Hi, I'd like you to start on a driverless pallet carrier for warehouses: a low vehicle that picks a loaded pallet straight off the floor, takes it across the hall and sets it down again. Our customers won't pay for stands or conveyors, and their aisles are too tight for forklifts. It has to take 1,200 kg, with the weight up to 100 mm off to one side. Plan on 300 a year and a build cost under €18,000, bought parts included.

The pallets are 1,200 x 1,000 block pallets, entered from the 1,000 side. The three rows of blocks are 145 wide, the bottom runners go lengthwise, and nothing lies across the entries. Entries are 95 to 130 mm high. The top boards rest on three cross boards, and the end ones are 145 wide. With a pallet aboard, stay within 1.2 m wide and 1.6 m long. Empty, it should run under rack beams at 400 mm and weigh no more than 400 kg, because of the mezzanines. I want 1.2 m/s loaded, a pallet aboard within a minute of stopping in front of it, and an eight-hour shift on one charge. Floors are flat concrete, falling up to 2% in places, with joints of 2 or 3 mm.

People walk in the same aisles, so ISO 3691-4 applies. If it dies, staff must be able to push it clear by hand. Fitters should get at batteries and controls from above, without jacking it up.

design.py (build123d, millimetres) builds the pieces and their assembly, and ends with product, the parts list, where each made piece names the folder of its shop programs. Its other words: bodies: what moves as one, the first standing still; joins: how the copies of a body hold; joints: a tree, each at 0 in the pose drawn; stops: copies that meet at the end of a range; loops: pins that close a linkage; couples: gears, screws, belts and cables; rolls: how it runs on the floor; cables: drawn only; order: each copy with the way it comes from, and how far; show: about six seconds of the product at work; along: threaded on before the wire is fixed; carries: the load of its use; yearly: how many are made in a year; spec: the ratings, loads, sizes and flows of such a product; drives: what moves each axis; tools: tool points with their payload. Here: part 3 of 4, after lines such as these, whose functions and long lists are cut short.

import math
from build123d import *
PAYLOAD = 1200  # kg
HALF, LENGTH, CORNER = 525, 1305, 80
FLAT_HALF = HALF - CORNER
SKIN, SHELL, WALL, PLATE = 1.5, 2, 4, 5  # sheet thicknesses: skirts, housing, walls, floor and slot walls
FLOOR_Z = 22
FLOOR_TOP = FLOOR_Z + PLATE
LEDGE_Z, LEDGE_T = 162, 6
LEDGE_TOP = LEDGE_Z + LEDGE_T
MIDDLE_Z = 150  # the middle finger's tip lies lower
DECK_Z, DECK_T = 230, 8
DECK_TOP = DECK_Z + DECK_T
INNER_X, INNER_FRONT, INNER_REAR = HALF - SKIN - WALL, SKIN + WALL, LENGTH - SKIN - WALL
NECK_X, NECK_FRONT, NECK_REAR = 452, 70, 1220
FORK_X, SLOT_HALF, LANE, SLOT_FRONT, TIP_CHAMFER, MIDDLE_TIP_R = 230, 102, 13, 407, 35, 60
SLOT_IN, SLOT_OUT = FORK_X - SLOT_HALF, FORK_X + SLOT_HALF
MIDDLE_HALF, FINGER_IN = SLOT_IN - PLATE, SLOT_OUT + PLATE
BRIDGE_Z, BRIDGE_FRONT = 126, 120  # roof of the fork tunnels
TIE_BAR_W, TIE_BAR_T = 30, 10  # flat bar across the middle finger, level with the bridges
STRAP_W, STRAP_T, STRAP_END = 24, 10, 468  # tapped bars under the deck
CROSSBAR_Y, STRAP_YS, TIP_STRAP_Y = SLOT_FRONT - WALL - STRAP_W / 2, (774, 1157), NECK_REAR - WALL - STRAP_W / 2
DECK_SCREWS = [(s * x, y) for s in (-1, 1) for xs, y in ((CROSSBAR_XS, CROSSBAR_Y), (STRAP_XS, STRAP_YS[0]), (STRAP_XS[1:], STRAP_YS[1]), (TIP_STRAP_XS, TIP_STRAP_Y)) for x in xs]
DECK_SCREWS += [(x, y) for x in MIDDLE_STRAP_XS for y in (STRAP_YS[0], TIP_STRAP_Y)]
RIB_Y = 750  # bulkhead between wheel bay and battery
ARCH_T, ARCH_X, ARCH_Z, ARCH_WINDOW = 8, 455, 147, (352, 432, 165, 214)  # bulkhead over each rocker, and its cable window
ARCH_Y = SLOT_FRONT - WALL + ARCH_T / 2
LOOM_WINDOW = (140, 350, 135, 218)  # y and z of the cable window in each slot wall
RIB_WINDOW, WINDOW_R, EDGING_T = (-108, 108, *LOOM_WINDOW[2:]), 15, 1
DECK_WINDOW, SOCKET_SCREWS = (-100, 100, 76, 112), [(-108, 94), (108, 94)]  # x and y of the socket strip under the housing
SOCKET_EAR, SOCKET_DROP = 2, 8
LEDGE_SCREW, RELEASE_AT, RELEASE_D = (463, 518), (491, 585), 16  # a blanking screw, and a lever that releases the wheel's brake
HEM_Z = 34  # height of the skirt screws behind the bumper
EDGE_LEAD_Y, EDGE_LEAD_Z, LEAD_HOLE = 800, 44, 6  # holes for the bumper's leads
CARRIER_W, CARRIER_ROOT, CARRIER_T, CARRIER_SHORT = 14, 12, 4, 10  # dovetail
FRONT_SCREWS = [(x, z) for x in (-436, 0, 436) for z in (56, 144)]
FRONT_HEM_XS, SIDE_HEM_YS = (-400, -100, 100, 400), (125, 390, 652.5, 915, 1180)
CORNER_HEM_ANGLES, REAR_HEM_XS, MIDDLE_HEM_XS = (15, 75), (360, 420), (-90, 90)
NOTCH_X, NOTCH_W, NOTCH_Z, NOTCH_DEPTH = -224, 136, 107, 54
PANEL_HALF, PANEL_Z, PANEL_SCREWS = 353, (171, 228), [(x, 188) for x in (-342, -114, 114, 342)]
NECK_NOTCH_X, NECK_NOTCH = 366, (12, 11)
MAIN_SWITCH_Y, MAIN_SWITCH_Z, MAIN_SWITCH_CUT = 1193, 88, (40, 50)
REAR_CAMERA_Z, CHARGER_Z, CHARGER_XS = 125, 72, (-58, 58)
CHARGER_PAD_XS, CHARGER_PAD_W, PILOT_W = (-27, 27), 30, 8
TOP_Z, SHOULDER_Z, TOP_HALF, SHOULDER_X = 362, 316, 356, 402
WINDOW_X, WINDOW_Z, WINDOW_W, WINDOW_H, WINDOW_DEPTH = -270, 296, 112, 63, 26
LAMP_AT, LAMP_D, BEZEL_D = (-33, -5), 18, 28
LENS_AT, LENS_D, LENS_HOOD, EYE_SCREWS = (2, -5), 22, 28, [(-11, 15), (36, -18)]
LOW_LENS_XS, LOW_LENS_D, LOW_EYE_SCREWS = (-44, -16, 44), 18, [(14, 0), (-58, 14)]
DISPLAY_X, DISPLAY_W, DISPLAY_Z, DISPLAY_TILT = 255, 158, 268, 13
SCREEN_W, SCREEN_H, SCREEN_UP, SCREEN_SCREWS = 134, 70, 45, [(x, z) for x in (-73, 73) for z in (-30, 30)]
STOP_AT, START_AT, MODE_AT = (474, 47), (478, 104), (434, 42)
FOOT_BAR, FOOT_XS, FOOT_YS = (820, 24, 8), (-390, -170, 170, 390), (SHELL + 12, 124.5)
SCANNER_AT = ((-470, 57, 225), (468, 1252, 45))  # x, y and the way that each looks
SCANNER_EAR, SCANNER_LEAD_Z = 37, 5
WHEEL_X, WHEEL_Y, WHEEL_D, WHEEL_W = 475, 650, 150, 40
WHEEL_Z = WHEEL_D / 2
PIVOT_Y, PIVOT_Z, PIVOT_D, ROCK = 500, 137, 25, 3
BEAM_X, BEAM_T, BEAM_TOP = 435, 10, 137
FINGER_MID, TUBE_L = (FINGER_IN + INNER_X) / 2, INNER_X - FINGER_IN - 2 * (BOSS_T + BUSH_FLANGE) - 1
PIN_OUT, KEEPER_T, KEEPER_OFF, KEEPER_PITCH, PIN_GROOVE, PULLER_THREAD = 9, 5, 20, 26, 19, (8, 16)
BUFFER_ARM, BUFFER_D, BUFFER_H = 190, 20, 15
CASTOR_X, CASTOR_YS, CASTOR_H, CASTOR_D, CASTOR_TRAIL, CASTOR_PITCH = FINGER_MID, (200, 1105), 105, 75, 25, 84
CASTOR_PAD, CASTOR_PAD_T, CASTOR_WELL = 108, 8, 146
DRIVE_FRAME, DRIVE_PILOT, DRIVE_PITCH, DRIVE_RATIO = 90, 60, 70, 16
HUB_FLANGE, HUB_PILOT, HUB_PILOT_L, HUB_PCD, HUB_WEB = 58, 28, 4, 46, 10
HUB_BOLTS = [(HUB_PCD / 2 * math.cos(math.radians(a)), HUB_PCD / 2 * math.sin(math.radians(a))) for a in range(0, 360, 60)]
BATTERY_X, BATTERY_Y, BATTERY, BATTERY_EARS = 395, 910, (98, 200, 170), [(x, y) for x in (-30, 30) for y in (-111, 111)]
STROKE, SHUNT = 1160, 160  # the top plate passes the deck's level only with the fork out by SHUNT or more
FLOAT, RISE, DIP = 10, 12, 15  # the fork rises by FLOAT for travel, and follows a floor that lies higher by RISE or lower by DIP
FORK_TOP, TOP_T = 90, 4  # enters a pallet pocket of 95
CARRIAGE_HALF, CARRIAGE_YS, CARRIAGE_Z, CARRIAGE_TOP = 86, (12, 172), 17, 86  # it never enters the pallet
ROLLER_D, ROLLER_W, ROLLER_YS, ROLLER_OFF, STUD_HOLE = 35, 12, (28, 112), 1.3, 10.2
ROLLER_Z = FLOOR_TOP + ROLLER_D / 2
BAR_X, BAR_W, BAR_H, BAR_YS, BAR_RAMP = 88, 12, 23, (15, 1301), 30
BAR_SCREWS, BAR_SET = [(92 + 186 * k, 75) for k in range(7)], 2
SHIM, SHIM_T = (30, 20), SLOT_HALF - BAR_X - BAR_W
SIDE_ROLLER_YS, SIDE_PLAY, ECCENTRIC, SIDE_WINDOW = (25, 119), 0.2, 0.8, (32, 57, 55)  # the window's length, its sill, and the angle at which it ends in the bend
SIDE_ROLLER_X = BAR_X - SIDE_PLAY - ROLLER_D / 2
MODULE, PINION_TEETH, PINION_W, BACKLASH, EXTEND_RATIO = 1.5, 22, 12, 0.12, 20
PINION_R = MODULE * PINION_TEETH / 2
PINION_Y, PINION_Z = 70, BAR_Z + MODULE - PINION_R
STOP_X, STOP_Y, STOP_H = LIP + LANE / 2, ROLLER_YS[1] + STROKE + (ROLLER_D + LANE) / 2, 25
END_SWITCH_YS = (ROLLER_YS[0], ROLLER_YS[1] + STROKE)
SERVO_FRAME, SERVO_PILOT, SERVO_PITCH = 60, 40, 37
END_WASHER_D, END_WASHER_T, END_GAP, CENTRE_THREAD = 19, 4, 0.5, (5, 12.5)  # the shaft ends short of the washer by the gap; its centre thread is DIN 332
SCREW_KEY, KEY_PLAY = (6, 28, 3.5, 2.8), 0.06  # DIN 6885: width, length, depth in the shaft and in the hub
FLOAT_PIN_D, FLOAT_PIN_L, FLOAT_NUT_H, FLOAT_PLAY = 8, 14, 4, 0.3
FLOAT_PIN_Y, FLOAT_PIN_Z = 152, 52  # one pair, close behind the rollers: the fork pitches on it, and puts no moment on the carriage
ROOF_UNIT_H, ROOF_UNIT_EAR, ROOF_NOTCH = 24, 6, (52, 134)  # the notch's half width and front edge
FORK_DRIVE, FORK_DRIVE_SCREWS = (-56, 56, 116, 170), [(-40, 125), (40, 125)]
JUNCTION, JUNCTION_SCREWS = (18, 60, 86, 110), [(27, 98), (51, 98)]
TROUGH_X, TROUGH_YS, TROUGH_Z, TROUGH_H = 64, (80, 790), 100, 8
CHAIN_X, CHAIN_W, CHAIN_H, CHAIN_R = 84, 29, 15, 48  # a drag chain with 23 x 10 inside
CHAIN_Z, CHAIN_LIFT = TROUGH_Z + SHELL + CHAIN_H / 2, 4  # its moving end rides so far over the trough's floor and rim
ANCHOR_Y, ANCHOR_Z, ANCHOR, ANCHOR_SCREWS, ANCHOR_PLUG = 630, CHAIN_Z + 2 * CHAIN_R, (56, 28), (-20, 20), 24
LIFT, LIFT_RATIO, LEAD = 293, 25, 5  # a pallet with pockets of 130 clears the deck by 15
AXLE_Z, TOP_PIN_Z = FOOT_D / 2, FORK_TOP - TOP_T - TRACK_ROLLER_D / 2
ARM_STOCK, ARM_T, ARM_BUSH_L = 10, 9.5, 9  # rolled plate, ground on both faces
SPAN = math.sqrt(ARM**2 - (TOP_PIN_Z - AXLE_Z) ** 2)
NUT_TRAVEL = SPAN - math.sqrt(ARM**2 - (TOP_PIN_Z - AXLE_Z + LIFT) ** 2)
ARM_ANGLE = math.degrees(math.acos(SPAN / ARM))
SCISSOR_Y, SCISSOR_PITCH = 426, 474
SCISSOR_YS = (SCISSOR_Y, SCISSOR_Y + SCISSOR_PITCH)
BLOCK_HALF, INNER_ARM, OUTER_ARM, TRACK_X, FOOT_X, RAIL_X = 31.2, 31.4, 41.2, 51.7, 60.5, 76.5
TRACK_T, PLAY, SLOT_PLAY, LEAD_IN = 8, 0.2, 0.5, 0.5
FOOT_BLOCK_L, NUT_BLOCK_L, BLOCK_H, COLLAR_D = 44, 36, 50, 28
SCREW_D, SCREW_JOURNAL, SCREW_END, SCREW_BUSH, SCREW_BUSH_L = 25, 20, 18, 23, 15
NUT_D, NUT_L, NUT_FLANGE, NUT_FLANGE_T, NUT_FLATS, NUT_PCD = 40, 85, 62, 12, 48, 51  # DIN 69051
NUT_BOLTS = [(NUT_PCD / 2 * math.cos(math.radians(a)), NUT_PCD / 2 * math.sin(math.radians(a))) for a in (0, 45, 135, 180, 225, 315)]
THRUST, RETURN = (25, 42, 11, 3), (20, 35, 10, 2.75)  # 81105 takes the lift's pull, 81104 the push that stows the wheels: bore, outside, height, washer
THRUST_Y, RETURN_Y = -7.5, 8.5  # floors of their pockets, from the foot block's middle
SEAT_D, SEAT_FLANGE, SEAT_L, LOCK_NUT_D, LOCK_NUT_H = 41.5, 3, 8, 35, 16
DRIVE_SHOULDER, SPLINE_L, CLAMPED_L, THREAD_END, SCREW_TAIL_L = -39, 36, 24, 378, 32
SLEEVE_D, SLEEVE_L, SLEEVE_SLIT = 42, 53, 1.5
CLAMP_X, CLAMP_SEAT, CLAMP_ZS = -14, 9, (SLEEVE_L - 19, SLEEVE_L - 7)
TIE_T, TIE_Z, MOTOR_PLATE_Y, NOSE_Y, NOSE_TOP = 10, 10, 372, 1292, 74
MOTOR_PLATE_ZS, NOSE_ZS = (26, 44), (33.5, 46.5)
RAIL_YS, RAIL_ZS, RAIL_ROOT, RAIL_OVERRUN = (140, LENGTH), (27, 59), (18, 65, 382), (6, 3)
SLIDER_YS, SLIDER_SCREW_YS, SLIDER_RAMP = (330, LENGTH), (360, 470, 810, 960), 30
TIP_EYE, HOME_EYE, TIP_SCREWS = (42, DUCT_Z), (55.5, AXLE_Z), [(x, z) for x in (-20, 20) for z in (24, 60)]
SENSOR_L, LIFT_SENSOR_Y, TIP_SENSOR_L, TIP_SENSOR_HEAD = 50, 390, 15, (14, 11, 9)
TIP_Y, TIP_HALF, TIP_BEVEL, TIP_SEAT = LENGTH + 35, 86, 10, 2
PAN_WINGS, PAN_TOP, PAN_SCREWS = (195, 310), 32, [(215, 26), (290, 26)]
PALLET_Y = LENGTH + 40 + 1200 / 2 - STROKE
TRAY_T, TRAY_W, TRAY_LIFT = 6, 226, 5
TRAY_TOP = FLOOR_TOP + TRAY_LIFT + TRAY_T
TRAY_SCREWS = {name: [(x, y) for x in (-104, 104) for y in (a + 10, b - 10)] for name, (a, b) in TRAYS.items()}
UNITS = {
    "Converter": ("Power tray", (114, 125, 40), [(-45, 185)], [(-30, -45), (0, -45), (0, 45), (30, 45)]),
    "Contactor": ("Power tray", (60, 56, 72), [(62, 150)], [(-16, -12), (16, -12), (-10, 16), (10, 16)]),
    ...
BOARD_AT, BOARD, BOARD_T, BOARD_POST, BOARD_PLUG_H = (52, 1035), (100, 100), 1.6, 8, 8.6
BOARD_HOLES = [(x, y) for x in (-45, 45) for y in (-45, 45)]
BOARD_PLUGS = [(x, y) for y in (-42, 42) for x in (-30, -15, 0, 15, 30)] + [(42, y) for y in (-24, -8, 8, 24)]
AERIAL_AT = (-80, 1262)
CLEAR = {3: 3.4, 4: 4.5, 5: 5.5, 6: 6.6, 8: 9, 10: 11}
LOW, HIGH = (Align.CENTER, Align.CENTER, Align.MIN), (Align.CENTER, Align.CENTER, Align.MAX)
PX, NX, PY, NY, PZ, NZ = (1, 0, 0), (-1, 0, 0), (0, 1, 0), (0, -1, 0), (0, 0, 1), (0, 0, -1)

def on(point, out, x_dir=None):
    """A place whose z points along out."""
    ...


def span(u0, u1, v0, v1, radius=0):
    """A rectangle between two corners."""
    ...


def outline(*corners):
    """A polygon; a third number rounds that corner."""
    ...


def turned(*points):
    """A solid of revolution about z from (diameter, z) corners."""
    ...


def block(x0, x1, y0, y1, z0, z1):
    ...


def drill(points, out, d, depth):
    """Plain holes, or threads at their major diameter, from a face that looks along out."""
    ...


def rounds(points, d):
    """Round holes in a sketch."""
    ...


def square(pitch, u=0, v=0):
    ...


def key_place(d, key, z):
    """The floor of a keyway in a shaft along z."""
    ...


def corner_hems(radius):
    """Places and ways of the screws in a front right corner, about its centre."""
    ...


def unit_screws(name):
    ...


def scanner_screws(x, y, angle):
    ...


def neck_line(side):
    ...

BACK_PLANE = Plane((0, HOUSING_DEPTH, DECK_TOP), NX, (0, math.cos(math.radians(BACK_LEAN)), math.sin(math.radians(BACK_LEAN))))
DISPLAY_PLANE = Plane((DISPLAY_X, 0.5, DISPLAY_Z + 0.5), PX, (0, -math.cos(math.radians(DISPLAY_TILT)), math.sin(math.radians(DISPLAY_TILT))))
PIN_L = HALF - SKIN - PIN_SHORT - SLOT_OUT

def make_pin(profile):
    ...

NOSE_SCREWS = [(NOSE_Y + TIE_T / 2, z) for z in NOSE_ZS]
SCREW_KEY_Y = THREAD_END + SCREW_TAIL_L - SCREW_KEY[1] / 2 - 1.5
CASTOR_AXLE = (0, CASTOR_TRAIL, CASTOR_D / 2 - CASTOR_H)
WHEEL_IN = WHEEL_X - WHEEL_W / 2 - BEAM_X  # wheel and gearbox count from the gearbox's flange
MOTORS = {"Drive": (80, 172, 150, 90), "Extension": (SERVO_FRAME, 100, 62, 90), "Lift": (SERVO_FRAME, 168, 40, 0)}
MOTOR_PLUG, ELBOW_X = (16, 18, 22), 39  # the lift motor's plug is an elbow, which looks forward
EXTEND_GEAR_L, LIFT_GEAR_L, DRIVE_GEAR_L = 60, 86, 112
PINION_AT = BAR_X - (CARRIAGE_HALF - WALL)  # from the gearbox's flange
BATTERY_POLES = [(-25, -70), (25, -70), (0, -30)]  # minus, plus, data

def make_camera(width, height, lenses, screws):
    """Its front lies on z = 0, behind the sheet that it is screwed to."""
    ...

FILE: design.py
def make_depth_camera():
    return make_camera(126, 38, [(x, LOW_LENS_D, 7) for x in LOW_LENS_XS], LOW_EYE_SCREWS)


def make_lamp():
    return make_pin([(LAMP_D, 0), (LAMP_D, 3), (LAMP_D - 5, 5), (LAMP_D - 14, 6)])


def make_display():
    with BuildPart() as display:
        Box(DISPLAY_W - 3, SCREEN_H + 6, 18, align=HIGH)
        with Locations((-50, 0, -18)):
            Box(16, 14, 8, align=HIGH)
        drill([(x, y, 0) for x, y in SCREEN_SCREWS], PZ, 3, 8)
    return display.part


def make_screen():
    with BuildPart() as screen:
        with BuildSketch():
            RectangleRounded(SCREEN_W, SCREEN_H, 2)
        extrude(amount=SHELL + 0.3)
    return screen.part


def make_stop_collar():
    with BuildPart() as collar:
        add(make_pin([(22, -13), (22, 0), (39, 0), (39, 3), (35, 6)]))
        drill([(0, 0, 6)], PZ, 18.3, 12)
    return collar.part


def make_stop_head():
    with BuildPart() as head:
        add(make_pin([(18, -1), (18, 6), (28, 6), (30, 22), (39, 24), (40, 27), (39, 30), (35, 32), (20, 33)]))
    return head.part


def make_stop_contacts():
    with BuildPart() as contacts:
        Cylinder(14.5, 14, align=HIGH)
        with Locations((0, 0, -12)):
            Box(20, 38, 20, align=HIGH)
        drill([(0, 0, 0)], PZ, 22, 12)
    return contacts.part


def make_button_body():
    with BuildPart() as body:
        add(make_pin([(19, -30), (19, -16), (22, -16), (22, 0), (30, 0), (27, 2.2)]))
        drill([(0, 0, 2.2)], PZ, 18, 4)
    return body.part


def make_button_cap():
    return make_pin([(18, -1.8), (18, 4), (16, 5)])

def make_toggle():
    with BuildPart() as toggle:
        add(make_pin([(11, -24), (12, -23), (12, 0), (15, 0), (15, 2), (12, 3), (12, 9), (11, 10)]))
        with Locations(Location((0, 0, 8), (-25, 0, 0))):
            add(make_pin([(6, 0), (9, 9), (4, 11), (5, 21), (3, 22)]))
    return toggle.part


def make_main_switch():
    width, height = MAIN_SWITCH_CUT
    with BuildPart() as switch:
        Box(width - 0.3, height - 0.3, 34, align=HIGH)
        Box(width + 7, height + 8, 2, align=LOW)
        with Locations((0, 0, -SKIN)):  # snap barbs
            Box(width / 2, height + 1.2, 2, align=HIGH)
    return switch.part


def make_main_rocker():
    with BuildPart() as rocker:
        with BuildSketch(Plane.XY.offset(2)):
            RectangleRounded(27, 46, 9)
        extrude(amount=5)
        fillet(rocker.edges().group_by(Axis.Z)[-1], 3)
    return rocker.part


def make_proximity(d, length):
    """Its face lies on z = 0."""
    return make_pin([(d / 2, -length - 4), (d - 2, -length), (d, -length), (d, 0)])


def make_tip_sensor():  # its lead leaves its head sideways
    with BuildPart() as sensor:
        Box(*TIP_SENSOR_HEAD, align=HIGH)
        Cylinder(4, TIP_SENSOR_L, align=LOW)
    return sensor.part


def make_charger():
    with BuildPart() as charger:
        Box(132, 34, 20, align=HIGH)
        Box(91, 25, 7, align=LOW)
        with Locations(*[(x, 0, 7) for x in CHARGER_PAD_XS]):
            add(make_charger_pad(CHARGER_PAD_W), mode=Mode.SUBTRACT)
        with Locations((0, 0, 7)):
            add(make_charger_pad(PILOT_W), mode=Mode.SUBTRACT)
        drill([(x, 0, 0) for x in CHARGER_XS], PZ, 4, 10)
    return charger.part


def make_charger_pad(width):
    with BuildPart() as pad:
        Box(width, 20, 3, align=LOW)
        chamfer(pad.edges().group_by(Axis.Z)[-1], 1)
        Box(width, 20, 7, align=HIGH)
        add(block(-width / 2 - 2, width / 2 + 2, -12, 12, -9, -7))
    return pad.part


def make_aerial():
    return make_pin([(12, -16), (12, 0), (48, 0), (48, 8), (40, 13)])


def make_roof_unit(plan, screws, height):
    """A case that is screwed on the carriage."""
    with BuildPart() as case:
        with BuildSketch():
            add(span(*plan, 3))
            rounds(screws, CLEAR[4])
        extrude(amount=height)
        drill([(x, y, height) for x, y in screws], PZ, 9, height - ROOF_UNIT_EAR)
    return case.part


def make_fork_drive():  # it rides with its motors, so that only supply and two control cables flex; its plugs look down through the roof
    return make_roof_unit(FORK_DRIVE, FORK_DRIVE_SCREWS, ROOF_UNIT_H)


def make_junction_box():  # the moving end of a drag chain, on an arm over the trough's rim; the bracket's nose is ramped below and at both sides
    _, side, front, rear = JUNCTION
    sole, rim = (z + CHAIN_LIFT - CARRIAGE_TOP for z in (TROUGH_Z + SHELL, TROUGH_Z + TROUGH_H))
    top, knee, left, right = sole + CHAIN_H, (front + rear) / 2, CHAIN_X - CHAIN_W / 2, CHAIN_X + CHAIN_W / 2
    with BuildPart() as box:
        with BuildSketch(Plane.YZ.offset(left)):
            add(outline((front, rim), (knee, sole), (rear, sole), (rear, top), (front, top)))
        extrude(amount=CHAIN_W)
        with BuildSketch():
            add(outline((left + CHAIN_LIFT, front), (right - CHAIN_LIFT, front), (right, knee), (right, rear), (left, rear), (left, knee)))
        extrude(amount=top, mode=Mode.INTERSECT)
        add(block(side - 3, CHAIN_X, front, rear, rim, top))
        add(make_roof_unit(JUNCTION, JUNCTION_SCREWS, top))
    return box.part


ANCHOR_OUT = SLOT_HALF - CHAIN_X + CHAIN_W / 2


def make_chain_anchor():  # the fixed end of a drag chain, with its plug through the wall
    with BuildPart() as anchor:
        with BuildSketch():
            Rectangle(*ANCHOR)
            rounds([(x, 0) for x in ANCHOR_SCREWS], CLEAR[4])
        extrude(amount=ANCHOR_OUT)
        Cylinder(ANCHOR_PLUG / 2, PLATE + 8, align=HIGH)
        drill([(x, 0, ANCHOR_OUT) for x in ANCHOR_SCREWS], PZ, 8, ANCHOR_OUT - ROOF_UNIT_EAR)
    return anchor.part


def make_tip_bumper():  # covers all of the fork's end, top plate and sliders too, and stops it through the safety controller; its bevels lead into the pallet
    plate, back, knee = NOSE_Y + TIE_T, RAIL_YS[1] + PLAY, TIP_Y - TIP_BEVEL
    half = [(TIP_HALF, back), (TIP_HALF, knee), (TIP_HALF - TIP_BEVEL, TIP_Y, 4)]
    with BuildPart() as bumper:
        with BuildSketch(Plane.XY.offset(TIE_Z)):
            add(outline(*half, *[(-c[0], *c[1:]) for c in half[::-1]]))
        extrude(amount=FORK_TOP - TIE_Z)
        with BuildSketch(Plane.YZ):
            add(outline((back, TIE_Z), (knee, TIE_Z), (TIP_Y, TIE_Z + TIP_BEVEL), (TIP_Y, FORK_TOP - TIP_BEVEL), (knee, FORK_TOP), (back, FORK_TOP)))
        extrude(amount=TIP_HALF, both=True, mode=Mode.INTERSECT)
        add(block(PLAY - RAIL_X, RAIL_X - PLAY, plate, back, TIE_Z, NOSE_TOP))
        drill([(TIP_EYE[0], TIP_Y, TIP_EYE[1])], PY, 17, TIP_Y - plate)  # the tip sensor looks through it
        drill([(x, TIP_Y, z) for x, z in TIP_SCREWS], PY, CLEAR[4], TIP_Y - plate)
        drill([(x, TIP_Y, z) for x, z in TIP_SCREWS], PY, 9, TIP_Y - plate - TIP_SEAT)
    return bumper.part


def make_socket_strip():  # every lead of the housing unplugs here, behind the service panel
    x0, x1, y0, y1 = DECK_WINDOW
    with BuildPart() as strip:
        with BuildSketch():
            add(span(x0 + 0.5, x1 - 0.5, y0 + 0.5, y1 - 0.5, 10))
        extrude(amount=-DECK_T - SOCKET_DROP)
        with BuildSketch():
            add(span(x0 - 15, x1 + 15, y0 + 0.5, y1 - 0.5, 3))
            rounds(SOCKET_SCREWS, CLEAR[4])
        extrude(amount=SOCKET_EAR)
    return strip.part


def make_edging(window, depth):
    """An angle strip that lines a cable window; its flange lies on z = 0."""
    width, height = window[1] - window[0], window[3] - window[2]
    with BuildPart() as edging:
        for more, amount in ((0, -depth - EDGING_T), (4, EDGING_T)):
            with BuildSketch():
                RectangleRounded(width + 2 * more, height + 2 * more, WINDOW_R + more)
                RectangleRounded(width - 2 * EDGING_T, height - 2 * EDGING_T, WINDOW_R - EDGING_T, mode=Mode.SUBTRACT)
            extrude(amount=amount)
    return edging.part


def make_lead_bush():
    with BuildPart() as bush:
        add(turned((3.1, -WALL), (LEAD_HOLE - 0.6, -WALL), (LEAD_HOLE, 0.6 - WALL), (LEAD_HOLE, 0), (10, 0), (9, 2), (3.1, 2)))
    return bush.part


def make_scanner_grommet():
    with BuildPart() as grommet:
        Box(WALL + 4, *NECK_NOTCH, align=LOW)
        drill([(WALL, 0, SCANNER_LEAD_Z)], PX, 4.1, 2 * WALL)
    return grommet.part


# ================================================================ where each copy goes, in the order of assembly
PLACES, BODIES, JOINS, JOINTS, LOOPS, COUPLES, STOPS, DRIVES, WHEELS, TOOLS = {}, {"frame": []}, [], [], [], [], [], [], [], []
SIDES = {-1: "left", 1: "right"}
UP = (PZ, 220)  # the way out of the open frame


def put(name, place=Location(), body="frame"):
    """Places one more copy of a piece, and gives the copy's name."""
    PLACES.setdefault(name, []).append(place)
    copy = f"{name}-{len(PLACES[name])}"
    BODIES.setdefault(body, []).append(copy)
    return copy


def copies(name, piece):
    return [place * piece for place in PLACES[name]]


def step(what, *moves):
    """Copies that come in together; moves lead from their place outward, each as (way, distance)."""
    entry = {"put": [what] if isinstance(what, str) else list(what)}
    if len(moves) == 1:
        entry.update({"from": list(moves[0][0]), "travel": moves[0][1]})
    elif moves:
        entry["path"] = [[distance * w for w in way] for way, distance in moves]
    return [entry]


def group(name, steps, *moves):
    return [{"group": name, "steps": steps}, *step("@" + name, *moves)]


def joined(how, copy, *others):
    JOINS.extend([copy, other, how] for other in others)
    return copy


def screws(kind, d, length, points, out, body="frame", frame=Location(), then=()):
    """Screws whose heads bear on points and look along out; then is the rest of their way. All are class 10.9, and go in with medium thread locker."""
    heads = [put(f"{kind} screw M{d}x{length}", frame * on(point, out), body) for point in points]
    way = tuple(round(w, 4) for w in Plane(frame * on((0, 0, 0), out)).z_dir)
    return step(heads, (way, length + 4), *then)


def joint(name, kind, parent, at, axis, travel=None, **words):
    """A joint, named as the body that it moves."""
    JOINTS.append({"name": name, "type": kind, "on": parent, "moves": name, "at": list(at), "axis": list(axis), **({"range": list(travel)} if travel else {}), **words})
    return name


def geared_motor(kind, place, motor_place, parent, output, ratio, label):
    """Case, output, motor and rotor of a gear motor; output is the joint that it turns."""
    axis = Plane(motor_place)
    rotor = joint(f"{label} rotor", "hinge", parent, axis.origin, axis.z_dir)
    parts = [put(f"{kind} gearbox", place, parent), put(f"{kind} output", place, output), put(f"{kind} motor", motor_place, parent), put(f"{kind} rotor", motor_place, rotor)]
    COUPLES.append({"follows": rotor, "drive": output, "ratio": ratio, "between": [parts[3], parts[1]], "unit": True})
    return parts


def weld_frame():
    """MIG fillets and stitches, on a fixture."""
    floor = put("Middle floor", Pos(0, 0, FLOOR_Z))
    steps = step(floor)

    def weld(name, place, *to):
        copy = joined("weld", put(name, place), *to)
        steps.extend(step(copy, UP))
        return copy

    inner = {s: weld(f"{SIDES[s].title()} inner wall", Pos(s * (SLOT_IN - PLATE / 2) - PLATE / 2, 0, 0), floor) for s in SIDES}
    front = weld("Front wall", Pos(0, SKIN, 0), floor, *inner.values())
    floors = {-1: joined("weld", put("Side floor", Location((0, 0, FLOOR_TOP), (0, 180, 0))), front), 1: joined("weld", put("Side floor", Pos(0, 0, FLOOR_Z)), front)}
    steps += step(floors.values(), (NZ, 20))
    outer = {s: weld(f"{SIDES[s].title()} outer wall", Pos(s * (SLOT_OUT + PLATE / 2) - PLATE / 2, 0, 0), floors[s], front) for s in SIDES}
    sides = {s: weld(f"{SIDES[s].title()} side wall", Location(), floors[s], front, outer[s]) for s in SIDES}
    end = weld("End wall", Pos(0, INNER_REAR, 0), floor, *inner.values())
    ribs = [weld("Middle rib", Pos(0, SLOT_FRONT - WALL, 0), floor, *inner.values())]
    weld("Tie bar", Pos(0, SLOT_FRONT - WALL - TIE_BAR_W / 2, BRIDGE_Z + WALL / 2), *inner.values(), *ribs)  # fillets round both ends, stitches to the rib from below
    weld("Lower pocket", LOWER_EYE, front)
    for s, wall in ((-1, inner[-1]), (1, outer[1])):
        steps += step(joined("weld", put("Chain trough", Pos(s * FORK_X, 0, 0)), wall), (NX, 2 * PLATE), UP)
    arches = {}
    for s in SIDES:
        ribs.append(weld("Bridge", Pos(s * FORK_X, 0, 0), outer[s], inner[s]))
        arches[s] = weld("Arch", Location((0, ARCH_Y, 0), (0, 0, 90 - 90 * s)), outer[s], sides[s], floors[s])
        weld("Finger rib", Pos(s * FINGER_MID, RIB_Y, 0), floors[s], outer[s], sides[s])
        weld("Castor shelf", Pos(s * FINGER_MID, CASTOR_YS[1], CASTOR_H), outer[s], sides[s])
        weld("Pivot boss", on((s * FINGER_IN, PIVOT_Y, PIVOT_Z), (s, 0, 0)), outer[s])
        weld("Pivot boss", on((s * INNER_X, PIVOT_Y, PIVOT_Z), (-s, 0, 0)), sides[s])
    ledge = weld("Ledge", Pos(0, 0, LEDGE_Z), front, *sides.values(), *outer.values(), *arches.values())
    tip = weld("Middle ledge", Pos(0, 0, MIDDLE_Z), end, *inner.values())
    neck = weld("Neck front", Pos(0, NECK_FRONT, 0), ledge, *outer.values(), *inner.values())
    necks = {s: weld(f"{SIDES[s].title()} neck", Location(), ledge, neck, outer[s], arches[s]) for s in SIDES}
    weld("Neck end", Pos(0, NECK_REAR - WALL, 0), tip, *inner.values())
    z = DECK_Z - STRAP_T
    weld("Crossbar", Pos(0, CROSSBAR_Y, z), *outer.values(), *inner.values(), *necks.values(), *ribs, *arches.values())
    for s in SIDES:
        for name, y in (("Finger strap", STRAP_YS[0]), ("Finger strap", STRAP_YS[1]), ("Tip strap", TIP_STRAP_Y)):
            weld(name, Location((0, y, z), (0, 0, 90 - 90 * s)), outer[s], necks[s])
    for y in (STRAP_YS[0], TIP_STRAP_Y):
        weld("Middle strap", Pos(0, y, z), *inner.values())
    return steps


def scissor(cx, y, label, fork, top, screw, front):
    """One scissor with its ball screw. Gives its steps, the body of its nut, and its screw."""
    foot_at, nut_at, centre = (cx, y, AXLE_Z), (cx, y + SPAN, AXLE_Z), (cx, y + SPAN / 2, (AXLE_Z + TOP_PIN_Z) / 2)
    roller_at, pin_at = (cx, y + SPAN, TOP_PIN_Z), (cx, y, TOP_PIN_Z)
    inner = joint(f"{label} inner arms", "hinge", fork, foot_at, PX)
    outer = joint(f"{label} outer arms", "hinge", inner, centre, PX)
    rollers = joint(f"{label} track rollers", "hinge", inner, roller_at, PX)
    nut = joint(f"{label} nut", "slide", fork, nut_at, NY, (-1, NUT_TRAVEL))
    LOOPS.extend([{"between": [outer, top], "at": list(pin_at), "axis": list(PX)}, {"between": [outer, nut], "at": list(nut_at), "axis": list(PX)}])
    along = lambda distance, way=PY: on((cx, y + distance, AXLE_Z), way)

    def bearing(name, size, floor, way):
        height = size[2] * way[1]
        return [put(f"{name} housing washer", along(floor, way), fork), put(f"{name} rollers", along(floor + height / 2, way), screw), put(f"{name} shaft washer", along(floor + height, (0, -way[1], 0)), screw)]

    shaft, ball_nut = put("Front ball screw" if front else "Rear ball screw", along(0), screw), put("Ball nut", along(SPAN + NUT_BLOCK_L / 2), nut)
    if front:
        COUPLES.append({"follows": screw, "drive": nut, "ratio": 360 / LEAD, "between": [shaft, ball_nut], "unit": True})
    steps = step([shaft, ball_nut]) + step(put("Nut block", Pos(*nut_at), nut), (NY, 450))
    steps += screws("Cap", 6, 25, [(cx + x, y + SPAN + NUT_BLOCK_L / 2 + NUT_FLANGE_T, AXLE_Z + z) for x, z in NUT_BOLTS], PY, nut)
    foot = put("Foot block", Pos(*foot_at), fork)
    rings = bearing("Return", RETURN, RETURN_Y, PY)
    joined("press", rings[-1], shaft)
    parts = step(foot) + step(joined("press", put("Screw bush", along(RETURN_Y - LEAD_IN, NY), fork), foot), (PY, 35)) + step(rings, (PY, 20))
    parts += step(joined("press", put("Stop ring", along(FOOT_BLOCK_L / 2), fork), foot), (PY, 10))
    seat = THRUST_Y - THRUST[2]
    steps += group(f"{label} foot", parts, (NY, 130)) + step(bearing("Thrust", THRUST, THRUST_Y, NY), (NY, 80))
    steps += step(put("Thrust seat", along(seat, NY), screw), (NY, 70)) + step(put("Lock nut", along(seat - SEAT_FLANGE, NY), screw), (NY, 60))
    if front:
        steps += step(put("Screw key", along(0) * key_place(SCREW_END, SCREW_KEY, SCREW_KEY_Y), screw), (PX, 15))
    axle = put("Centre axle", Location(centre, (-ARM_ANGLE, 0, 0)) * on((0, 0, 0), PX), outer)
    steps += step(axle, (PZ, 50))
    for s in SIDES:
        out, back = (s, 0, 0), (-s, 0, 0)
        lane = lambda at, x, way=out: on((cx + s * x, *at[1:]), way)
        arm_at = lambda at, x, angle: Location((cx + s * (x + ARM_T / 2), *at[1:]), (angle, 90 - 90 * s, 0))
        bush = lambda name, at, x, body, host: joined("press", put(name, lane(at, x + (ARM_T - ARM_BUSH_L) / 2), body), host)
        clip = lambda at, x, body: put("Journal circlip", on((cx + s * (x + ARM_T + PLAY + 0.05), *at[1:]), out, NZ), body)
        arm = put("Inner arm", arm_at(foot_at, INNER_ARM, ARM_ANGLE), inner)
        parts = step(arm) + step([bush("Journal bush", at, INNER_ARM, inner, arm) for at in (foot_at, centre)], (back, 15))
        parts += step(joined("press", put("Roller pin", lane(roller_at, OUTER_ARM + ARM_T, back), inner), arm), (back, 25))
        roller = put("Track roller", lane(roller_at, OUTER_ARM), rollers)
        parts += group(f"{label} {SIDES[s]} roller", step(roller) + step(bush("Stem bush", roller_at, OUTER_ARM, rollers, roller), (out, 15)), (out, 15))
        steps += group(f"{label} {SIDES[s]} inner arm", parts, (out, 60)) + step(clip(foot_at, INNER_ARM, fork), (out, 50))
        arm = joined("press", put("Outer arm", arm_at(nut_at, OUTER_ARM, 180 - ARM_ANGLE), outer), axle)
        bushes = [bush("Journal bush", nut_at, OUTER_ARM, outer, arm), bush("Stem bush", pin_at, OUTER_ARM, outer, arm)]
        steps += group(f"{label} {SIDES[s]} outer arm", step(arm) + step(bushes, (back, 15)), (out, 60)) + step(clip(nut_at, OUTER_ARM, nut), (out, 40))
    return steps, nut, shaft


def extension_flange(side):
    return on((side * (FORK_X + CARRIAGE_HALF - WALL), PINION_Y, PINION_Z), (side, 0, 0), PZ)


def lift_flange(side):
    return on((side * FORK_X, MOTOR_PLATE_Y, AXLE_Z), PY, (side, 0, 0))


def carriage_unit(side, label, carriage):
    """Channel, rollers, gear motor, pinion and drive. Gives its steps, the gear motor's parts, the pinion and the rollers."""
    cx, inside, rollers = side * FORK_X, CARRIAGE_HALF - WALL, []
    steps = step(put(f"{SIDES[side].title()} carriage", Pos(cx, 0, 0), carriage))
    for end, y, side_y in zip(("front", "rear"), ROLLER_YS, SIDE_ROLLER_YS):
        body = joint(f"{label} {end} rollers", "hinge", carriage, (cx, y, ROLLER_Z), PX)
        for s in SIDES:
            under = Vector(cx + s * SIDE_ROLLER_X, side_y, CARRIAGE_TOP - WALL)
            guide, stud = joint(f"{label} {end} {SIDES[s]} side roller", "hinge", carriage, under, PZ), under + Vector(0, ECCENTRIC, 0)
            steps += step([put("Side roller stud", on(stud, NZ, NX), carriage), put("Side roller", on(under, NZ) * Pos(0, 0, ROLLER_OFF), guide)], (NZ, 11), ((-s, 0, 0), 20), (NZ, 70))
            steps += step(put("Side roller nut", Pos(stud.X, stud.Y, CARRIAGE_TOP), carriage), (PZ, 15))
            place = on((cx + s * CARRIAGE_HALF, y, ROLLER_Z), (s, 0, 0))
            rollers.append(put("Carriage roller", place * Pos(0, 0, ROLLER_OFF), body))
            steps += step([put("Roller stud", place, carriage), rollers[-1]], ((s, 0, 0), 20))
            steps += step(put("Roller nut", on((cx + s * inside, y, ROLLER_Z), (-s, 0, 0), PZ), carriage), ((-s, 0, 0), 15), (NZ, 50))
    flange = extension_flange(side)
    body = joint(f"{label} pinion", "hinge", carriage, flange.position, PX)
    unit = geared_motor("Extension", flange, extension_motor(side), carriage, body, side * EXTEND_RATIO, f"{label} extension")
    steps += step(unit, ((-side, 0, 0), 3.5), (NZ, 90)) + screws("Flush", 5, 12, [(x, y, WALL) for x, y in square(SERVO_PITCH)], PZ, carriage, flange)
    pinion, face = put("Pinion", flange * Pos(0, 0, PINION_AT), body), flange * Pos(0, 0, PINION_AT + PINION_W)
    steps += step(pinion, ((side, 0, 0), 25)) + step(put("End washer", face, body), ((side, 0, 0), 10))
    steps += screws("Flush", CENTRE_THREAD[0], 12, [(0, 0, 0)], PZ, body, face)
    for name, points in (("Junction box", JUNCTION_SCREWS), ("Fork drive", FORK_DRIVE_SCREWS)):
        steps += step(put(name, Pos(cx, 0, CARRIAGE_TOP), carriage), (PZ, 20)) + screws("Cap", 4, 10, [(cx + x, y, CARRIAGE_TOP + ROOF_UNIT_EAR) for x, y in points], PZ, carriage)
    return steps, unit, pinion, rollers


def extension_motor(side):
    """Turned so that its plug looks to the rear."""
    return extension_flange(side) * Location((0, 0, -EXTEND_GEAR_L), (0, 0, 90 + 90 * side))


def fit_fork(side):
    cx, label = side * FORK_X, f"{SIDES[side]} fork"
    carriage = joint(f"{label} extension", "slide", "frame", (cx, PINION_Y, PINION_Z), PY, (0, STROKE))
    # The fork stands on the floor or hangs from its guides, and pitches freely on its pins
    fork = joint(f"{label} float", "slide", carriage, (cx, FLOAT_PIN_Y, FLOAT_PIN_Z), PZ, (-DIP, RISE), holds_by="load", after={carriage: STROKE})
    top = joint(f"{label} lift", "slide", fork, (cx, SCISSOR_Y, TOP_PIN_Z), PZ, (-FLOAT, LIFT), after={carriage: SHUNT, fork: FLOAT})
    screw = joint(f"{label} screw", "hinge", fork, (cx, SCISSOR_Y, AXLE_Z), PY)
    front, front_nut, _ = scissor(cx, SCISSOR_YS[0], f"{label} front", fork, top, screw, True)
    rear, rear_nut, rear_shaft = scissor(cx, SCISSOR_YS[1], f"{label} rear", fork, top, screw, False)
    sleeve = on((cx, SCISSOR_YS[1] + DRIVE_SHOULDER - SLEEVE_L, AXLE_Z), PY)
    steps = front + step(joined("clamp", put("Sleeve", sleeve, screw), rear_shaft), (PY, 40)) + group(f"{label} rear scissor", rear, (PY, 60))
    steps += screws("Cap", 6, 20, [(CLAMP_X, -CLAMP_SEAT, z) for z in CLAMP_ZS], NY, screw, sleeve)

    plate = put("Top plate", Pos(cx, 0, 0), top)
    bars = {s: joined("weld", put(f"{SIDES[s].title()} track bar", Pos(cx + s * (TRACK_X + TRACK_T / 2), 0, 0), top), plate) for s in SIDES}  # MIG stitches from outside, dressed flush
    steps += group(f"{label} top", step(plate) + step(bars.values(), (NZ, 20)), (PZ, 60))
    for s in SIDES:
        out = (s, 0, 0)
        steps += step([joined("press", put("Top pin", on((cx + s * OUTER_ARM, y, TOP_PIN_Z), out), top), bars[s]) for y in SCISSOR_YS], (out, 25))
    axles = ((SCISSOR_YS[0], fork), (SCISSOR_YS[0] + SPAN, front_nut), (SCISSOR_YS[1], fork), (SCISSOR_YS[1] + SPAN, rear_nut))
    for k, (y, body) in enumerate(axles, 1):
        wheels = joint(f"{label} axle {k}", "hinge", body, (cx, y, AXLE_Z), PX)
        for s in SIDES:
            place = on((cx + s * FOOT_X, y, AXLE_Z), (s, 0, 0))
            steps += step([put("Foot wheel bearing", place, body), put("Foot wheel", place, wheels)], ((s, 0, 0), 30))

    flange = lift_flange(side)
    lifter = geared_motor("Lift", flange, flange * Pos(0, 0, -LIFT_GEAR_L), fork, screw, LIFT_RATIO, f"{label} lift")
    parts = step(put("Motor plate", Pos(cx, MOTOR_PLATE_Y, 0), fork)) + step(lifter, (NY, 30))
    parts += screws("Cap", 5, 20, [(x, MOTOR_PLATE_Y + TIE_T, z) for x, z in square(SERVO_PITCH, cx, AXLE_Z)], PY, fork)
    # A track bar's tooth covers the lift sensor only when the wheels are up for travel
    parts += step(put("Lift sensor", on((cx + HOME_EYE[0], LIFT_SENSOR_Y, HOME_EYE[1]), PY), fork), (PY, 60))
    parts += step(put("Sensor nut", on((cx + HOME_EYE[0], MOTOR_PLATE_Y, HOME_EYE[1]), NY), fork), (NY, SENSOR_L), (PZ, 30))
    steps += group(f"{label} lift drive", parts, (NY, 50))
    for s in SIDES:
        x, out = cx + s * (RAIL_X + PLATE), (s, 0, 0)
        steps += step(put(f"{SIDES[s].title()} rail", Pos(x - s * PLATE / 2, 0, 0), fork), (out, 20))
        steps += screws("Button", 8, 16, [(x, y, AXLE_Z) for y in SCISSOR_YS], out, fork)
        steps += screws("Flush", 5, 12, [(x, MOTOR_PLATE_Y + TIE_T / 2, z) for z in MOTOR_PLATE_ZS], out, fork)
    eye = lambda y: on((cx + TIP_EYE[0], y, TIP_EYE[1]), PY)
    parts = step(put("Nose plate", Pos(cx, NOSE_Y, 0), fork)) + step(put("Tip sensor", eye(NOSE_Y), fork), (NY, 20)) + step(put("Sensor nut", eye(NOSE_Y + TIE_T), fork), (PY, 20))
    parts += step(put("Tip bumper", Pos(cx, 0, 0), fork), (PY, 20))
    parts += screws("Button", 4, 10, [(cx + x, NOSE_Y + TIE_T + TIP_SEAT, z) for x, z in TIP_SCREWS], PY, fork, then=[(PY, TIP_Y - NOSE_Y)])
    steps += group(f"{label} nose", parts, (PY, 70))
    for s in SIDES:
        x, out = cx + s * (RAIL_X + 2 * PLATE), (s, 0, 0)
        steps += step(put(f"{SIDES[s].title()} slider", on((x - s * PLATE, 0, AXLE_Z), out, (0, 0, -s)), fork), (out, 20))
        steps += screws("Flush", 5, 20, [(x, y, z) for y, z in NOSE_SCREWS], out, fork) + screws("Flush", 5, 10, [(x, y, AXLE_Z) for y in SLIDER_SCREW_YS], out, fork)
    parts, extender, pinion, rollers = carriage_unit(side, label, carriage)
    steps += group(f"{label} carriage", parts, (PZ, 100))
    for s in SIDES:
        out, back = (s, 0, 0), (-s, 0, 0)
        steps += step(put("Float pin", on((cx + s * (CARRIAGE_HALF - FLOAT_PIN_L), FLOAT_PIN_Y, FLOAT_PIN_Z), out), fork), (out, 20))
        steps += step(put("Float nut", on((cx + s * RAIL_X, FLOAT_PIN_Y, FLOAT_PIN_Z), back), fork), (back, 8), (NZ, 60))
    steps += step(put("Skid pan", Pos(cx, 0, 0), fork), (NZ, 40))
    for s in SIDES:
        steps += screws("Flush", 4, 10, [(cx + s * (RAIL_X + PLATE), y, z) for y, z in PAN_SCREWS], (s, 0, 0), fork)

    # Into the slot: support bar and rack over their shims; then the whole fork rolls in between them, with its brake held open and its pinion turning on the rack
    out, back = (side, 0, 0), (-side, 0, 0)
    across = lambda x: cx + side * x
    pads = [joined("glue", put("Home pad", on((cx + s * STOP_X, INNER_FRONT, ROLLER_Z), NY)), "Front wall-1") for s in SIDES]
    order = step(pads, (PY, LENGTH)) + step([put("Track shim", Pos(cx + s * (SLOT_HALF - SHIM_T / 2), y, z)) for s in SIDES for y, z in BAR_SCREWS], (PY, LENGTH))
    heads = [(side * MIDDLE_HALF, y, z) for y, z in BAR_SCREWS]
    order += step(put("Support bar", Pos(across(-BAR_X - BAR_W / 2), 0, 0)), (PY, LENGTH))
    order += screws("Button", 5, 16, heads[:-1], back, then=[UP]) + screws("Button", 5, 16, heads[-1:], back, then=[(NY, 50), UP])
    rack = put("Rack", Pos(across(BAR_X + BAR_W / 2), 0, 0))
    order += step(rack, (PY, LENGTH)) + screws("Button", 5, 16, [(side * FINGER_IN, y, z) for y, z in BAR_SCREWS], out, then=[(out, HALF - FINGER_IN)])
    order += group(label, steps, (PY, LENGTH + 10))
    blocks = [put("Stop block", Pos(cx + s * STOP_X, STOP_Y, FLOOR_TOP)) for s in SIDES]
    order += step(blocks, (PY, 60)) + screws("Button", 6, 20, [(cx + s * STOP_X, STOP_Y, FLOOR_Z) for s in SIDES], NZ)
    order += step([put("End switch", on((side * (SLOT_OUT + PLAY), y, ROLLER_Z), (-side, 0, 0))) for y in END_SWITCH_YS], (out, HALF - SLOT_OUT))
    order += step([put("Panel nut M12", on((side * FINGER_IN, y, ROLLER_Z), out)) for y in END_SWITCH_YS], (out, HALF - SLOT_OUT))
    anchor = on((cx + SLOT_HALF, ANCHOR_Y, ANCHOR_Z), NX)
    order += step(put("Chain anchor", anchor), (NX, 30), (PZ, 100)) + screws("Cap", 4, 12, [(x, 0, ROOF_UNIT_EAR) for x in ANCHOR_SCREWS], PZ, frame=anchor, then=[(NX, 25), UP])

    COUPLES.append({"follows": f"{label} pinion", "drive": carriage, "ratio": math.degrees(1 / PINION_R), "between": [pinion, rack]})
    STOPS.extend([{"joint": carriage, "at": 0, "between": [rollers[0], pads[0]]}, {"joint": carriage, "at": STROKE, "between": [rollers[2], blocks[0]]}])
    # 0.64 N m x 20 on a radius of 16.5; the loaded fork rolls with about 200 N.
    DRIVES.append({"joint": carriage, "by": extender[2:], "rated": 700, "peak": 2100, "speed": 250, "brake": True})
    # 2.39 N m x 25 give 56 N m on a lead of 5, and 80 at the drive's limit of 29 A. At a pallet's lowest underside, 95, the load asks 50 kN and, with the bushes' friction, 48 N m;
    # 100 off centre it asks 69 of the nearer fork. The forces hold there, and grow with the height; the current limit falls to suit.
    # The speed is the mean: 3000 rpm for the first 90 mm
    DRIVES.append({"joint": top, "by": lifter[2:], "rated": 6900, "peak": 9800, "speed": 19, "brake": True})
    TOOLS.append({"on": plate, "at": [cx, PALLET_Y, FORK_TOP], "payload_kg": PAYLOAD / 2})
    return order


def fit_castor(x, y, parent, label):
    place = Pos(x, y, CASTOR_H)
    swivel = joint(f"{label} castor swivel", "hinge", parent, place.position, PZ)
    axle = Vector(place.position) + Vector(CASTOR_AXLE)
    wheels = joint(f"{label} castor wheels", "hinge", swivel, axle, PX)
    parts = [put("Castor plate", place, parent), put("Castor fork", place, swivel)] + [put("Castor wheel", on(axle + Vector(s * 6.2, 0, 0), (s, 0, 0)), wheels) for s in SIDES]
    WHEELS.append([wheels, parts[-1]])
    return step(parts, (NZ, 120)) + screws("Cap", 8, 14, [(u, v, CASTOR_H - 6) for u, v in square(CASTOR_PITCH, x, y)], NZ, parent)


def fit_rocker(s):
    label, out, back = SIDES[s], (s, 0, 0), (-s, 0, 0)
    # A passive bogie: the floor sets it, and both its wheels stay down
    rocker = joint(f"{label} rocker", "hinge", "frame", (s * FINGER_MID, PIVOT_Y, PIVOT_Z), PX, (-ROCK, ROCK), holds_by="load")
    wheel = joint(f"{label} wheel", "hinge", rocker, (s * WHEEL_X, WHEEL_Y, WHEEL_Z), PX)
    middle = s * (BEAM_X + BEAM_T / 2)
    beam = put("Rocker beam", Pos(middle, 0, 0), rocker)
    tube = joined("weld", put("Rocker tube", on((s * FINGER_MID, PIVOT_Y, PIVOT_Z), out), rocker), beam)
    pad = Location((s * CASTOR_X, CASTOR_YS[0], CASTOR_H + CASTOR_PAD_T * (s < 0)), (0, 90 - 90 * s, 0))
    steps = step(beam) + step(tube, (out, 120)) + step(joined("weld", put("Castor pad", pad, rocker), beam), (NZ, 100))
    for end in SIDES:
        steps += step(joined("press", put("Rocker bush", on((s * FINGER_MID + end * TUBE_L / 2, PIVOT_Y, PIVOT_Z), (end, 0, 0)), rocker), tube), ((end, 0, 0), 25))
    buffers = [put("Buffer", Pos(middle, PIVOT_Y + end * BUFFER_ARM, BEAM_TOP), rocker) for end in SIDES]
    STOPS.extend({"joint": rocker, "at": end * ROCK, "between": [buffer, "Ledge-1"]} for end, buffer in zip(SIDES, buffers))
    flange = on((s * BEAM_X, WHEEL_Y, WHEEL_Z), out, (0, 0, -s))
    unit = geared_motor("Drive", flange, drive_motor(s), rocker, wheel, s * DRIVE_RATIO, f"{label} drive")
    steps += step(buffers, (PZ, 40)) + step([*unit, put("Brake switch", drive_motor(s), rocker)], (back, 100))
    steps += screws("Cap", 8, 22, [(x, y, BEAM_T) for x, y in square(DRIVE_PITCH)], PZ, rocker, flange)
    # 3.18 N m x 16: 1280 N from both wheels, where 1550 kg on a slope of 3.3 degrees take 1180; 1.47 m/s at 3000 rpm.
    DRIVES.append({"joint": wheel, "by": unit[2:], "rated": 48, "peak": 120, "speed": 1125, "brake": True})
    order = group(rocker, steps + fit_castor(s * CASTOR_X, CASTOR_YS[0], rocker, f"{label} front"), (NZ, 200))
    keeper = on((s * SLOT_OUT, PIVOT_Y, PIVOT_Z + KEEPER_OFF), back, PZ)  # over the pin, clear of the drag chain
    order += step(put("Rocker pin", on((s * SLOT_OUT, PIVOT_Y, PIVOT_Z), out)), (out, PIN_L + 2 * PIN_OUT)) + step(put("Pin keeper", keeper), (PZ, 10), (back, 30), (PZ, 120))
    order += screws("Button", 5, 10, [(0, end * KEEPER_PITCH / 2, KEEPER_T) for end in SIDES], PZ, frame=keeper)
    tyre = put("Drive tyre", flange, wheel)
    WHEELS.append([wheel, tyre])
    order += step([put("Drive wheel hub", flange, wheel), tyre], (out, HUB_PILOT_L + 2), (NZ, WHEEL_D))
    order += screws("Cap", 6, 20, [(x, y, WHEEL_IN + HUB_WEB) for x, y in HUB_BOLTS], PZ, wheel, flange, then=[(out, 2 * WHEEL_W)])
    return order + fit_castor(s * CASTOR_X, CASTOR_YS[1], "frame", f"{label} rear")

def drive_motor(s):
    return on((s * (BEAM_X - DRIVE_FRAME / 2), WHEEL_Y - DRIVE_GEAR_L, WHEEL_Z), PY, NX)


def fit_edgings():
    """Linings of the cable windows, and bushes that grip the bumper's leads."""
    middle = lambda window: (sum(window[:2]) / 2, sum(window[2:]) / 2)
    lining = lambda name, point, out, wall: step(joined("glue", put(name, on(point, out)), wall), (out, 15), UP)
    bush = lambda point, out, wall, *then: step(joined("press", put("Lead bush", on(point, out)), wall), (out, 10), *then)
    order = lining("Rib edging", (0, SLOT_FRONT, middle(RIB_WINDOW)[1]), PY, "Middle rib-1")
    order += bush((0, INNER_FRONT, EDGE_LEAD_Z), PY, "Front wall-1", (PY, 100), UP) + bush((0, INNER_REAR, EDGE_LEAD_Z), NY, "End wall-1", (NY, 110), UP)
    for k, (s, side) in enumerate(SIDES.items(), 1):
        order += lining("Wall edging", (s * SLOT_IN, *middle(LOOM_WINDOW)), (s, 0, 0), f"{side.title()} inner wall-1")
        order += lining("Wall edging", (s * SLOT_OUT, *middle(LOOM_WINDOW)), (-s, 0, 0), f"{side.title()} outer wall-1")
        order += lining("Arch edging", (s * middle(ARCH_WINDOW)[0], ARCH_Y + ARCH_T / 2, middle(ARCH_WINDOW)[1]), PY, f"Arch-{k}")
        order += bush((s * INNER_X, EDGE_LEAD_Y, EDGE_LEAD_Z), (-s, 0, 0), f"{side.title()} side wall-1", ((-s, 0, 0), 100), (PY, 30), UP)
        x, y, angle = SCANNER_AT[s > 0]
        corner = neck_line(s)[1 if s < 0 else 3]
        way = Vector(math.cos(math.radians(angle)), math.sin(math.radians(angle)), 0)
        behind = (Vector(x, y) - Vector(s * corner[0], corner[1])).dot(way) + WALL / 2
        grommet = put("Scanner grommet", Location(Vector(x, y, LEDGE_TOP) - way * behind, (0, 0, angle)))
        order += step(joined("glue", grommet, f"{side.title()} neck-1"), (tuple(round(w, 4) for w in way), 20), UP)
    return order


def fit_electrics():
    order = []
    for tray, points in TRAY_SCREWS.items():
        steps = step(put(tray, Pos(0, 0, TRAY_TOP - TRAY_T)))
        for name, (_, _, places, _) in ((name, unit) for name, unit in UNITS.items() if unit[0] == tray):
            steps += step([put(name, Pos(x, y, TRAY_TOP)) for x, y in places], (PZ, 110)) + screws("Button", 4, 8, [(x, y, TRAY_TOP + 3) for x, y in unit_screws(name)], PZ)
        if tray == "Control tray":
            board = Pos(*BOARD_AT, TRAY_TOP)
            steps += step([put("Board post", board * Pos(x, y, 0)) for x, y in BOARD_HOLES], (PZ, 80)) + step(put("Interface board", board * Pos(0, 0, BOARD_POST)), (PZ, 80))
            steps += screws("Button", 3, 6, [(x, y, BOARD_POST + BOARD_T) for x, y in BOARD_HOLES], PZ, frame=board)
        order += step([put("Tray spacer", Pos(x, y, FLOOR_TOP)) for x, y in points], UP) + group(tray.lower(), steps, UP)
        order += screws("Cap", 5, 16, [(x, y, TRAY_TOP) for x, y in points], PZ)
    for s in SIDES:
        battery = Pos(s * BATTERY_X, BATTERY_Y, FLOOR_TOP)
        order += step(put("Battery", battery), UP) + screws("Cap", 5, 10, [(x, y, PLATE) for x, y in BATTERY_EARS], PZ, frame=battery)
        order += screws("Button", 4, 6, [(s * LEDGE_SCREW[0], LEDGE_SCREW[1], LEDGE_TOP)], PZ)
        order += step(joined("snap", put("Brake release", Pos(s * RELEASE_AT[0], RELEASE_AT[1], LEDGE_TOP)), "Ledge-1"), (PZ, 80))
    for x, y, angle in SCANNER_AT:
        place = Location((x, y, LEDGE_TOP), (0, 0, angle))
        order += step([put("Scanner base", place), put("Scanner head", place)], (PZ, 80)) + screws("Cap", 4, 10, [(u, v, LEDGE_TOP + 4) for u, v in scanner_screws(x, y, angle)], PZ)
    return order + step(put("Aerial", Pos(*AERIAL_AT, MIDDLE_Z + LEDGE_T)), UP)


def fit_lower_camera():
    """Before the left fork, or with that run out."""
    order = step(put("Depth camera", LOWER_EYE * Pos(0, 0, -SHELL)), (PY, 30), UP)
    return order + screws("Button", 3, 8, [(x, y, 0) for x, y in LOW_EYE_SCREWS], PZ, frame=LOWER_EYE)


def fit_covers():
    order = step(put("Front skirt"), (NY, 20)) + screws("Button", 4, 6, [(x, 0, z) for x, z in FRONT_SCREWS], NY)
    carriers = {0: put("Front carrier", on((0, 0, HEM_Z), NY))}
    order += step(carriers[0], (NY, 20)) + screws("Flush", 4, 10, [(x, -CARRIER_T, HEM_Z) for x in FRONT_HEM_XS], NY)
    for s in SIDES:
        out = (s, 0, 0)
        carriers[s] = put("Side carrier", on((s * HALF, LENGTH / 2, HEM_Z), out))
        order += step(put(f"{SIDES[s].title()} skirt", Pos(s * (HALF - SKIN / 2), 0, 0)), (out, 20)) + step(carriers[s], (out, 20))
        order += screws("Flush", 4, 10, [(s * (HALF + CARRIER_T), y, HEM_Z) for y in SIDE_HEM_YS], out)
        order += step(put("Rear skirt", Location((s * sum(REAR_HEM_XS) / 2, LENGTH - SKIN / 2, 0), (0, 0, 90 - 90 * s))), (PY, 20))
        order += step(put("Rear carrier", on((s * sum(REAR_HEM_XS) / 2, LENGTH, HEM_Z), PY)), (PY, 20))
        order += screws("Flush", 4, 10, [(s * x, LENGTH + CARRIER_T, HEM_Z) for x in REAR_HEM_XS], PY)
    for k, (s, y) in enumerate(((1, CORNER), (1, LENGTH - CORNER), (-1, LENGTH - CORNER), (-1, CORNER))):
        place = Location((s * FLAT_HALF, y, 0), (0, 0, 90 * k))
        order += step(put("Corner cover", place), ((s, 1 if y > CORNER else -1, 0), 60))
        for point, way in corner_hems(CORNER):
            order += screws("Button", 4, 6, [point], way, frame=place)
    middle = put("Middle carrier", on((0, LENGTH, HEM_Z), PY))
    order += step(put("Middle skirt", Pos(0, LENGTH - SKIN, 0)), (PY, 20)) + step(middle, (PY, 20)) + screws("Flush", 4, 10, [(x, LENGTH + CARRIER_T, HEM_Z) for x in MIDDLE_HEM_XS], PY)
    through = WALL + SKIN
    order += step(put("Depth camera", REAR_EYE), (NY, 130), UP) + screws("Button", 3, 12, [(x, y, through) for x, y in LOW_EYE_SCREWS], PZ, frame=REAR_EYE)
    charger = on((0, INNER_REAR, CHARGER_Z), PY)
    pads = [put("Charging pad", charger * Pos(x, 0, 7)) for x in CHARGER_PAD_XS] + [put("Pilot pad", charger * Pos(0, 0, 7))]
    order += step([put("Charging contact block", charger), *pads], (NY, 60), (PZ, 40), (NY, 70), UP)
    order += screws("Button", 4, 12, [(x, 0, through) for x in CHARGER_XS], PZ, frame=charger)
    switch = on((HALF, MAIN_SWITCH_Y, MAIN_SWITCH_Z), PX)
    order += step([joined("snap", put("Main switch", switch), "Right skirt-1"), put("Main switch rocker", switch)], (PX, 50))
    order += step(joined("snap", put("Front bumper"), carriers[0]), (NY, 100)) + step(joined("snap", put("Rear bumper"), middle), (PY, 20))
    for s in SIDES:
        order += step(joined("snap", put(f"{SIDES[s].title()} bumper"), carriers[s]), ((s, 0, 0), 220))
    return order + step(put("Service panel", Pos(0, NECK_FRONT, 0)), (NY, 100)) + screws("Button", 4, 6, [(x, NECK_FRONT - SHELL, z) for x, z in PANEL_SCREWS], NY)


def fit_deck():
    """The housing is TIG-welded and ground flush, equipped from below, and screwed to the deck. Both lift off as one lid, on eye bolts, over batteries, trays and looms."""
    shell = put("Housing shell")
    back = joined("weld", put("Housing back", Location(BACK_PLANE)), shell)
    cheeks = [joined("weld", put("Display cheek", Pos(DISPLAY_X + s * (DISPLAY_W + SHELL) / 2, 0, 0)), shell) for s in SIDES]
    steps = step(shell) + step(cheeks, (PZ, 120)) + step(joined("weld", put("Display plate", Location(DISPLAY_PLANE)), *cheeks), (NY, 50))
    steps += step(joined("weld", put("Upper pocket", UPPER_EYE), shell), (PY, 150)) + step(back, (PY, 50))
    steps += step(joined("weld", put("Housing roof"), shell, back, *cheeks), (PZ, 60))
    for y, wall in zip(FOOT_YS, (shell, back)):
        steps += step(joined("weld", put("Housing foot", Pos(0, y, DECK_TOP)), wall), (NZ, 20))
    camera, screen = UPPER_EYE * Pos(0, 0, -SHELL), Location(DISPLAY_PLANE) * Pos(0, SCREEN_UP, 0)
    steps += step([put("Navigation camera", camera), put("Camera lamp", camera * Pos(*LAMP_AT, 0))], (PY, 15), (NZ, 100))
    steps += screws("Button", 3, 8, [(x, y, 0) for x, y in EYE_SCREWS], PZ, frame=UPPER_EYE)
    steps += step([put("Display", screen * Pos(0, 0, -SHELL)), put("Display glass", screen * Pos(0, 0, -SHELL))], (PY, 35), (NZ, 130))
    steps += screws("Button", 3, 8, [(x, y, 0) for x, y in SCREEN_SCREWS], PZ, frame=screen)
    for s in SIDES:
        above = lambda at: Pos(s * at[0], at[1], SHOULDER_Z)
        below = lambda at: on((s * at[0], at[1], SHOULDER_Z - SHELL), NZ)
        steps += step([put("Stop button collar", above(STOP_AT)), put("Stop button head", above(STOP_AT))], (PZ, 70)) + step(put("Stop button contacts", above(STOP_AT) * Pos(0, 0, -SHELL)), (NZ, 90))
        steps += step([put("Start button", above(START_AT)), put("Start button cap", above(START_AT))], (PZ, 80)) + step(put("Panel nut M22", below(START_AT)), (NZ, 90))
        steps += step(put("Mode switch", above(MODE_AT)), (PZ, 80)) + step(put("Panel nut M12", below(MODE_AT)), (NZ, 90))
    deck = step(put("Deck", Pos(0, 0, DECK_Z))) + step(put("Socket strip", Pos(0, 0, DECK_TOP)), (PZ, 30)) + screws("Button", 4, 10, [(x, y, DECK_TOP + SOCKET_EAR) for x, y in SOCKET_SCREWS], PZ)
    deck += group("housing", steps, (PZ, 20)) + screws("Button", 5, 16, [(x, y, DECK_Z) for x in FOOT_XS for y in FOOT_YS], NZ)
    return group("deck", deck, (PZ, 30)) + screws("Flush", 6, 16, [(x, y, DECK_TOP) for x, y in DECK_SCREWS], PZ)


LOWER_EYE = on((NOTCH_X, NOTCH_DEPTH, (NOTCH_Z + LEDGE_Z) / 2), NY)
UPPER_EYE = on((WINDOW_X, WINDOW_DEPTH, WINDOW_Z), NY)
REAR_EYE = on((0, INNER_REAR, REAR_CAMERA_Z), PY, NX)
ORDER = weld_frame() + fit_edgings() + fit_lower_camera() + fit_fork(-1) + fit_fork(1) + fit_rocker(-1) + fit_rocker(1) + fit_electrics() + fit_covers() + fit_deck()


# ================================================================ cables
BEND = 3.4  # radius of a cable's bends, in diameters
BLACK_RUBBER, RED, BLUE, ORANGE = "black rubber", "#b8201c rubber", "#20408c rubber", "#e07818 rubber"


def cable(d, corners, bodies=("frame", "frame"), finish=BLACK_RUBBER, radius=None):
    """A cable along straight runs between corners, with round bends; bodies carry its start and all the rest."""
    corners = [Vector(c) for c in corners]
    corners = corners[:1] + [b for a, b in zip(corners, corners[1:]) if (b - a).length > 0.01]
    ways = [(b - a).normalized() for a, b in zip(corners, corners[1:])]
    points = [(corners[0], ways[0])]
    for corner, before, after in zip(corners[1:], ways, ways[1:]):
        reach = (radius or BEND * d) * math.tan(math.radians(before.get_angle(after)) / 2)
        points += [(corner - before * reach, before), (corner + after * reach, after)]
    points.append((corners[-1], ways[-1]))
    points = points[:1] + [b for a, b in zip(points, points[1:]) if (b[0] - a[0]).length > 0.01]
    return {"d": d, "finish": finish, "through": [[bodies[k > 0], [round(v, 2) for v in point], [round(v, 3) for v in way]] for k, (point, way) in enumerate(points)]}


def loom(d, start, end, level, *bends, **words):
    """From one port to another: up or down to its level, and along that through bends. A port is a socket and the first corners of its cable."""
    return cable(d, [*start, *[(x, y, level) for x, y, *_ in (start[-1], *bends, end[-1])], *end[::-1]], **words)


def port(point, *moves):
    corners = [Vector(point)]
    for move in moves:
        corners.append(corners[-1] + Vector(move))
    return [tuple(c) for c in corners]


def plug(name, k, copy=0):
    _, (_, _, height), places, sockets = UNITS[name]
    return port((places[copy][0] + sockets[k][0], places[copy][1] + sockets[k][1], TRAY_TOP + height + 8))


def pole(s, k):
    return port((s * BATTERY_X + BATTERY_POLES[k][0], BATTERY_Y + BATTERY_POLES[k][1], FLOOR_TOP + BATTERY[2] - 37))


def board_plug(k):
    return port((BOARD_AT[0] + BOARD_PLUGS[k][0], BOARD_AT[1] + BOARD_PLUGS[k][1], TRAY_TOP + BOARD_POST + BOARD_T + BOARD_PLUG_H))


def motor_plug(name, place):
    frame, _, back, way = MOTORS[name]
    return port((place * Rot(0, 0, way) * Pos((frame + MOTOR_PLUG[0]) / 2, 0, -back)).position)
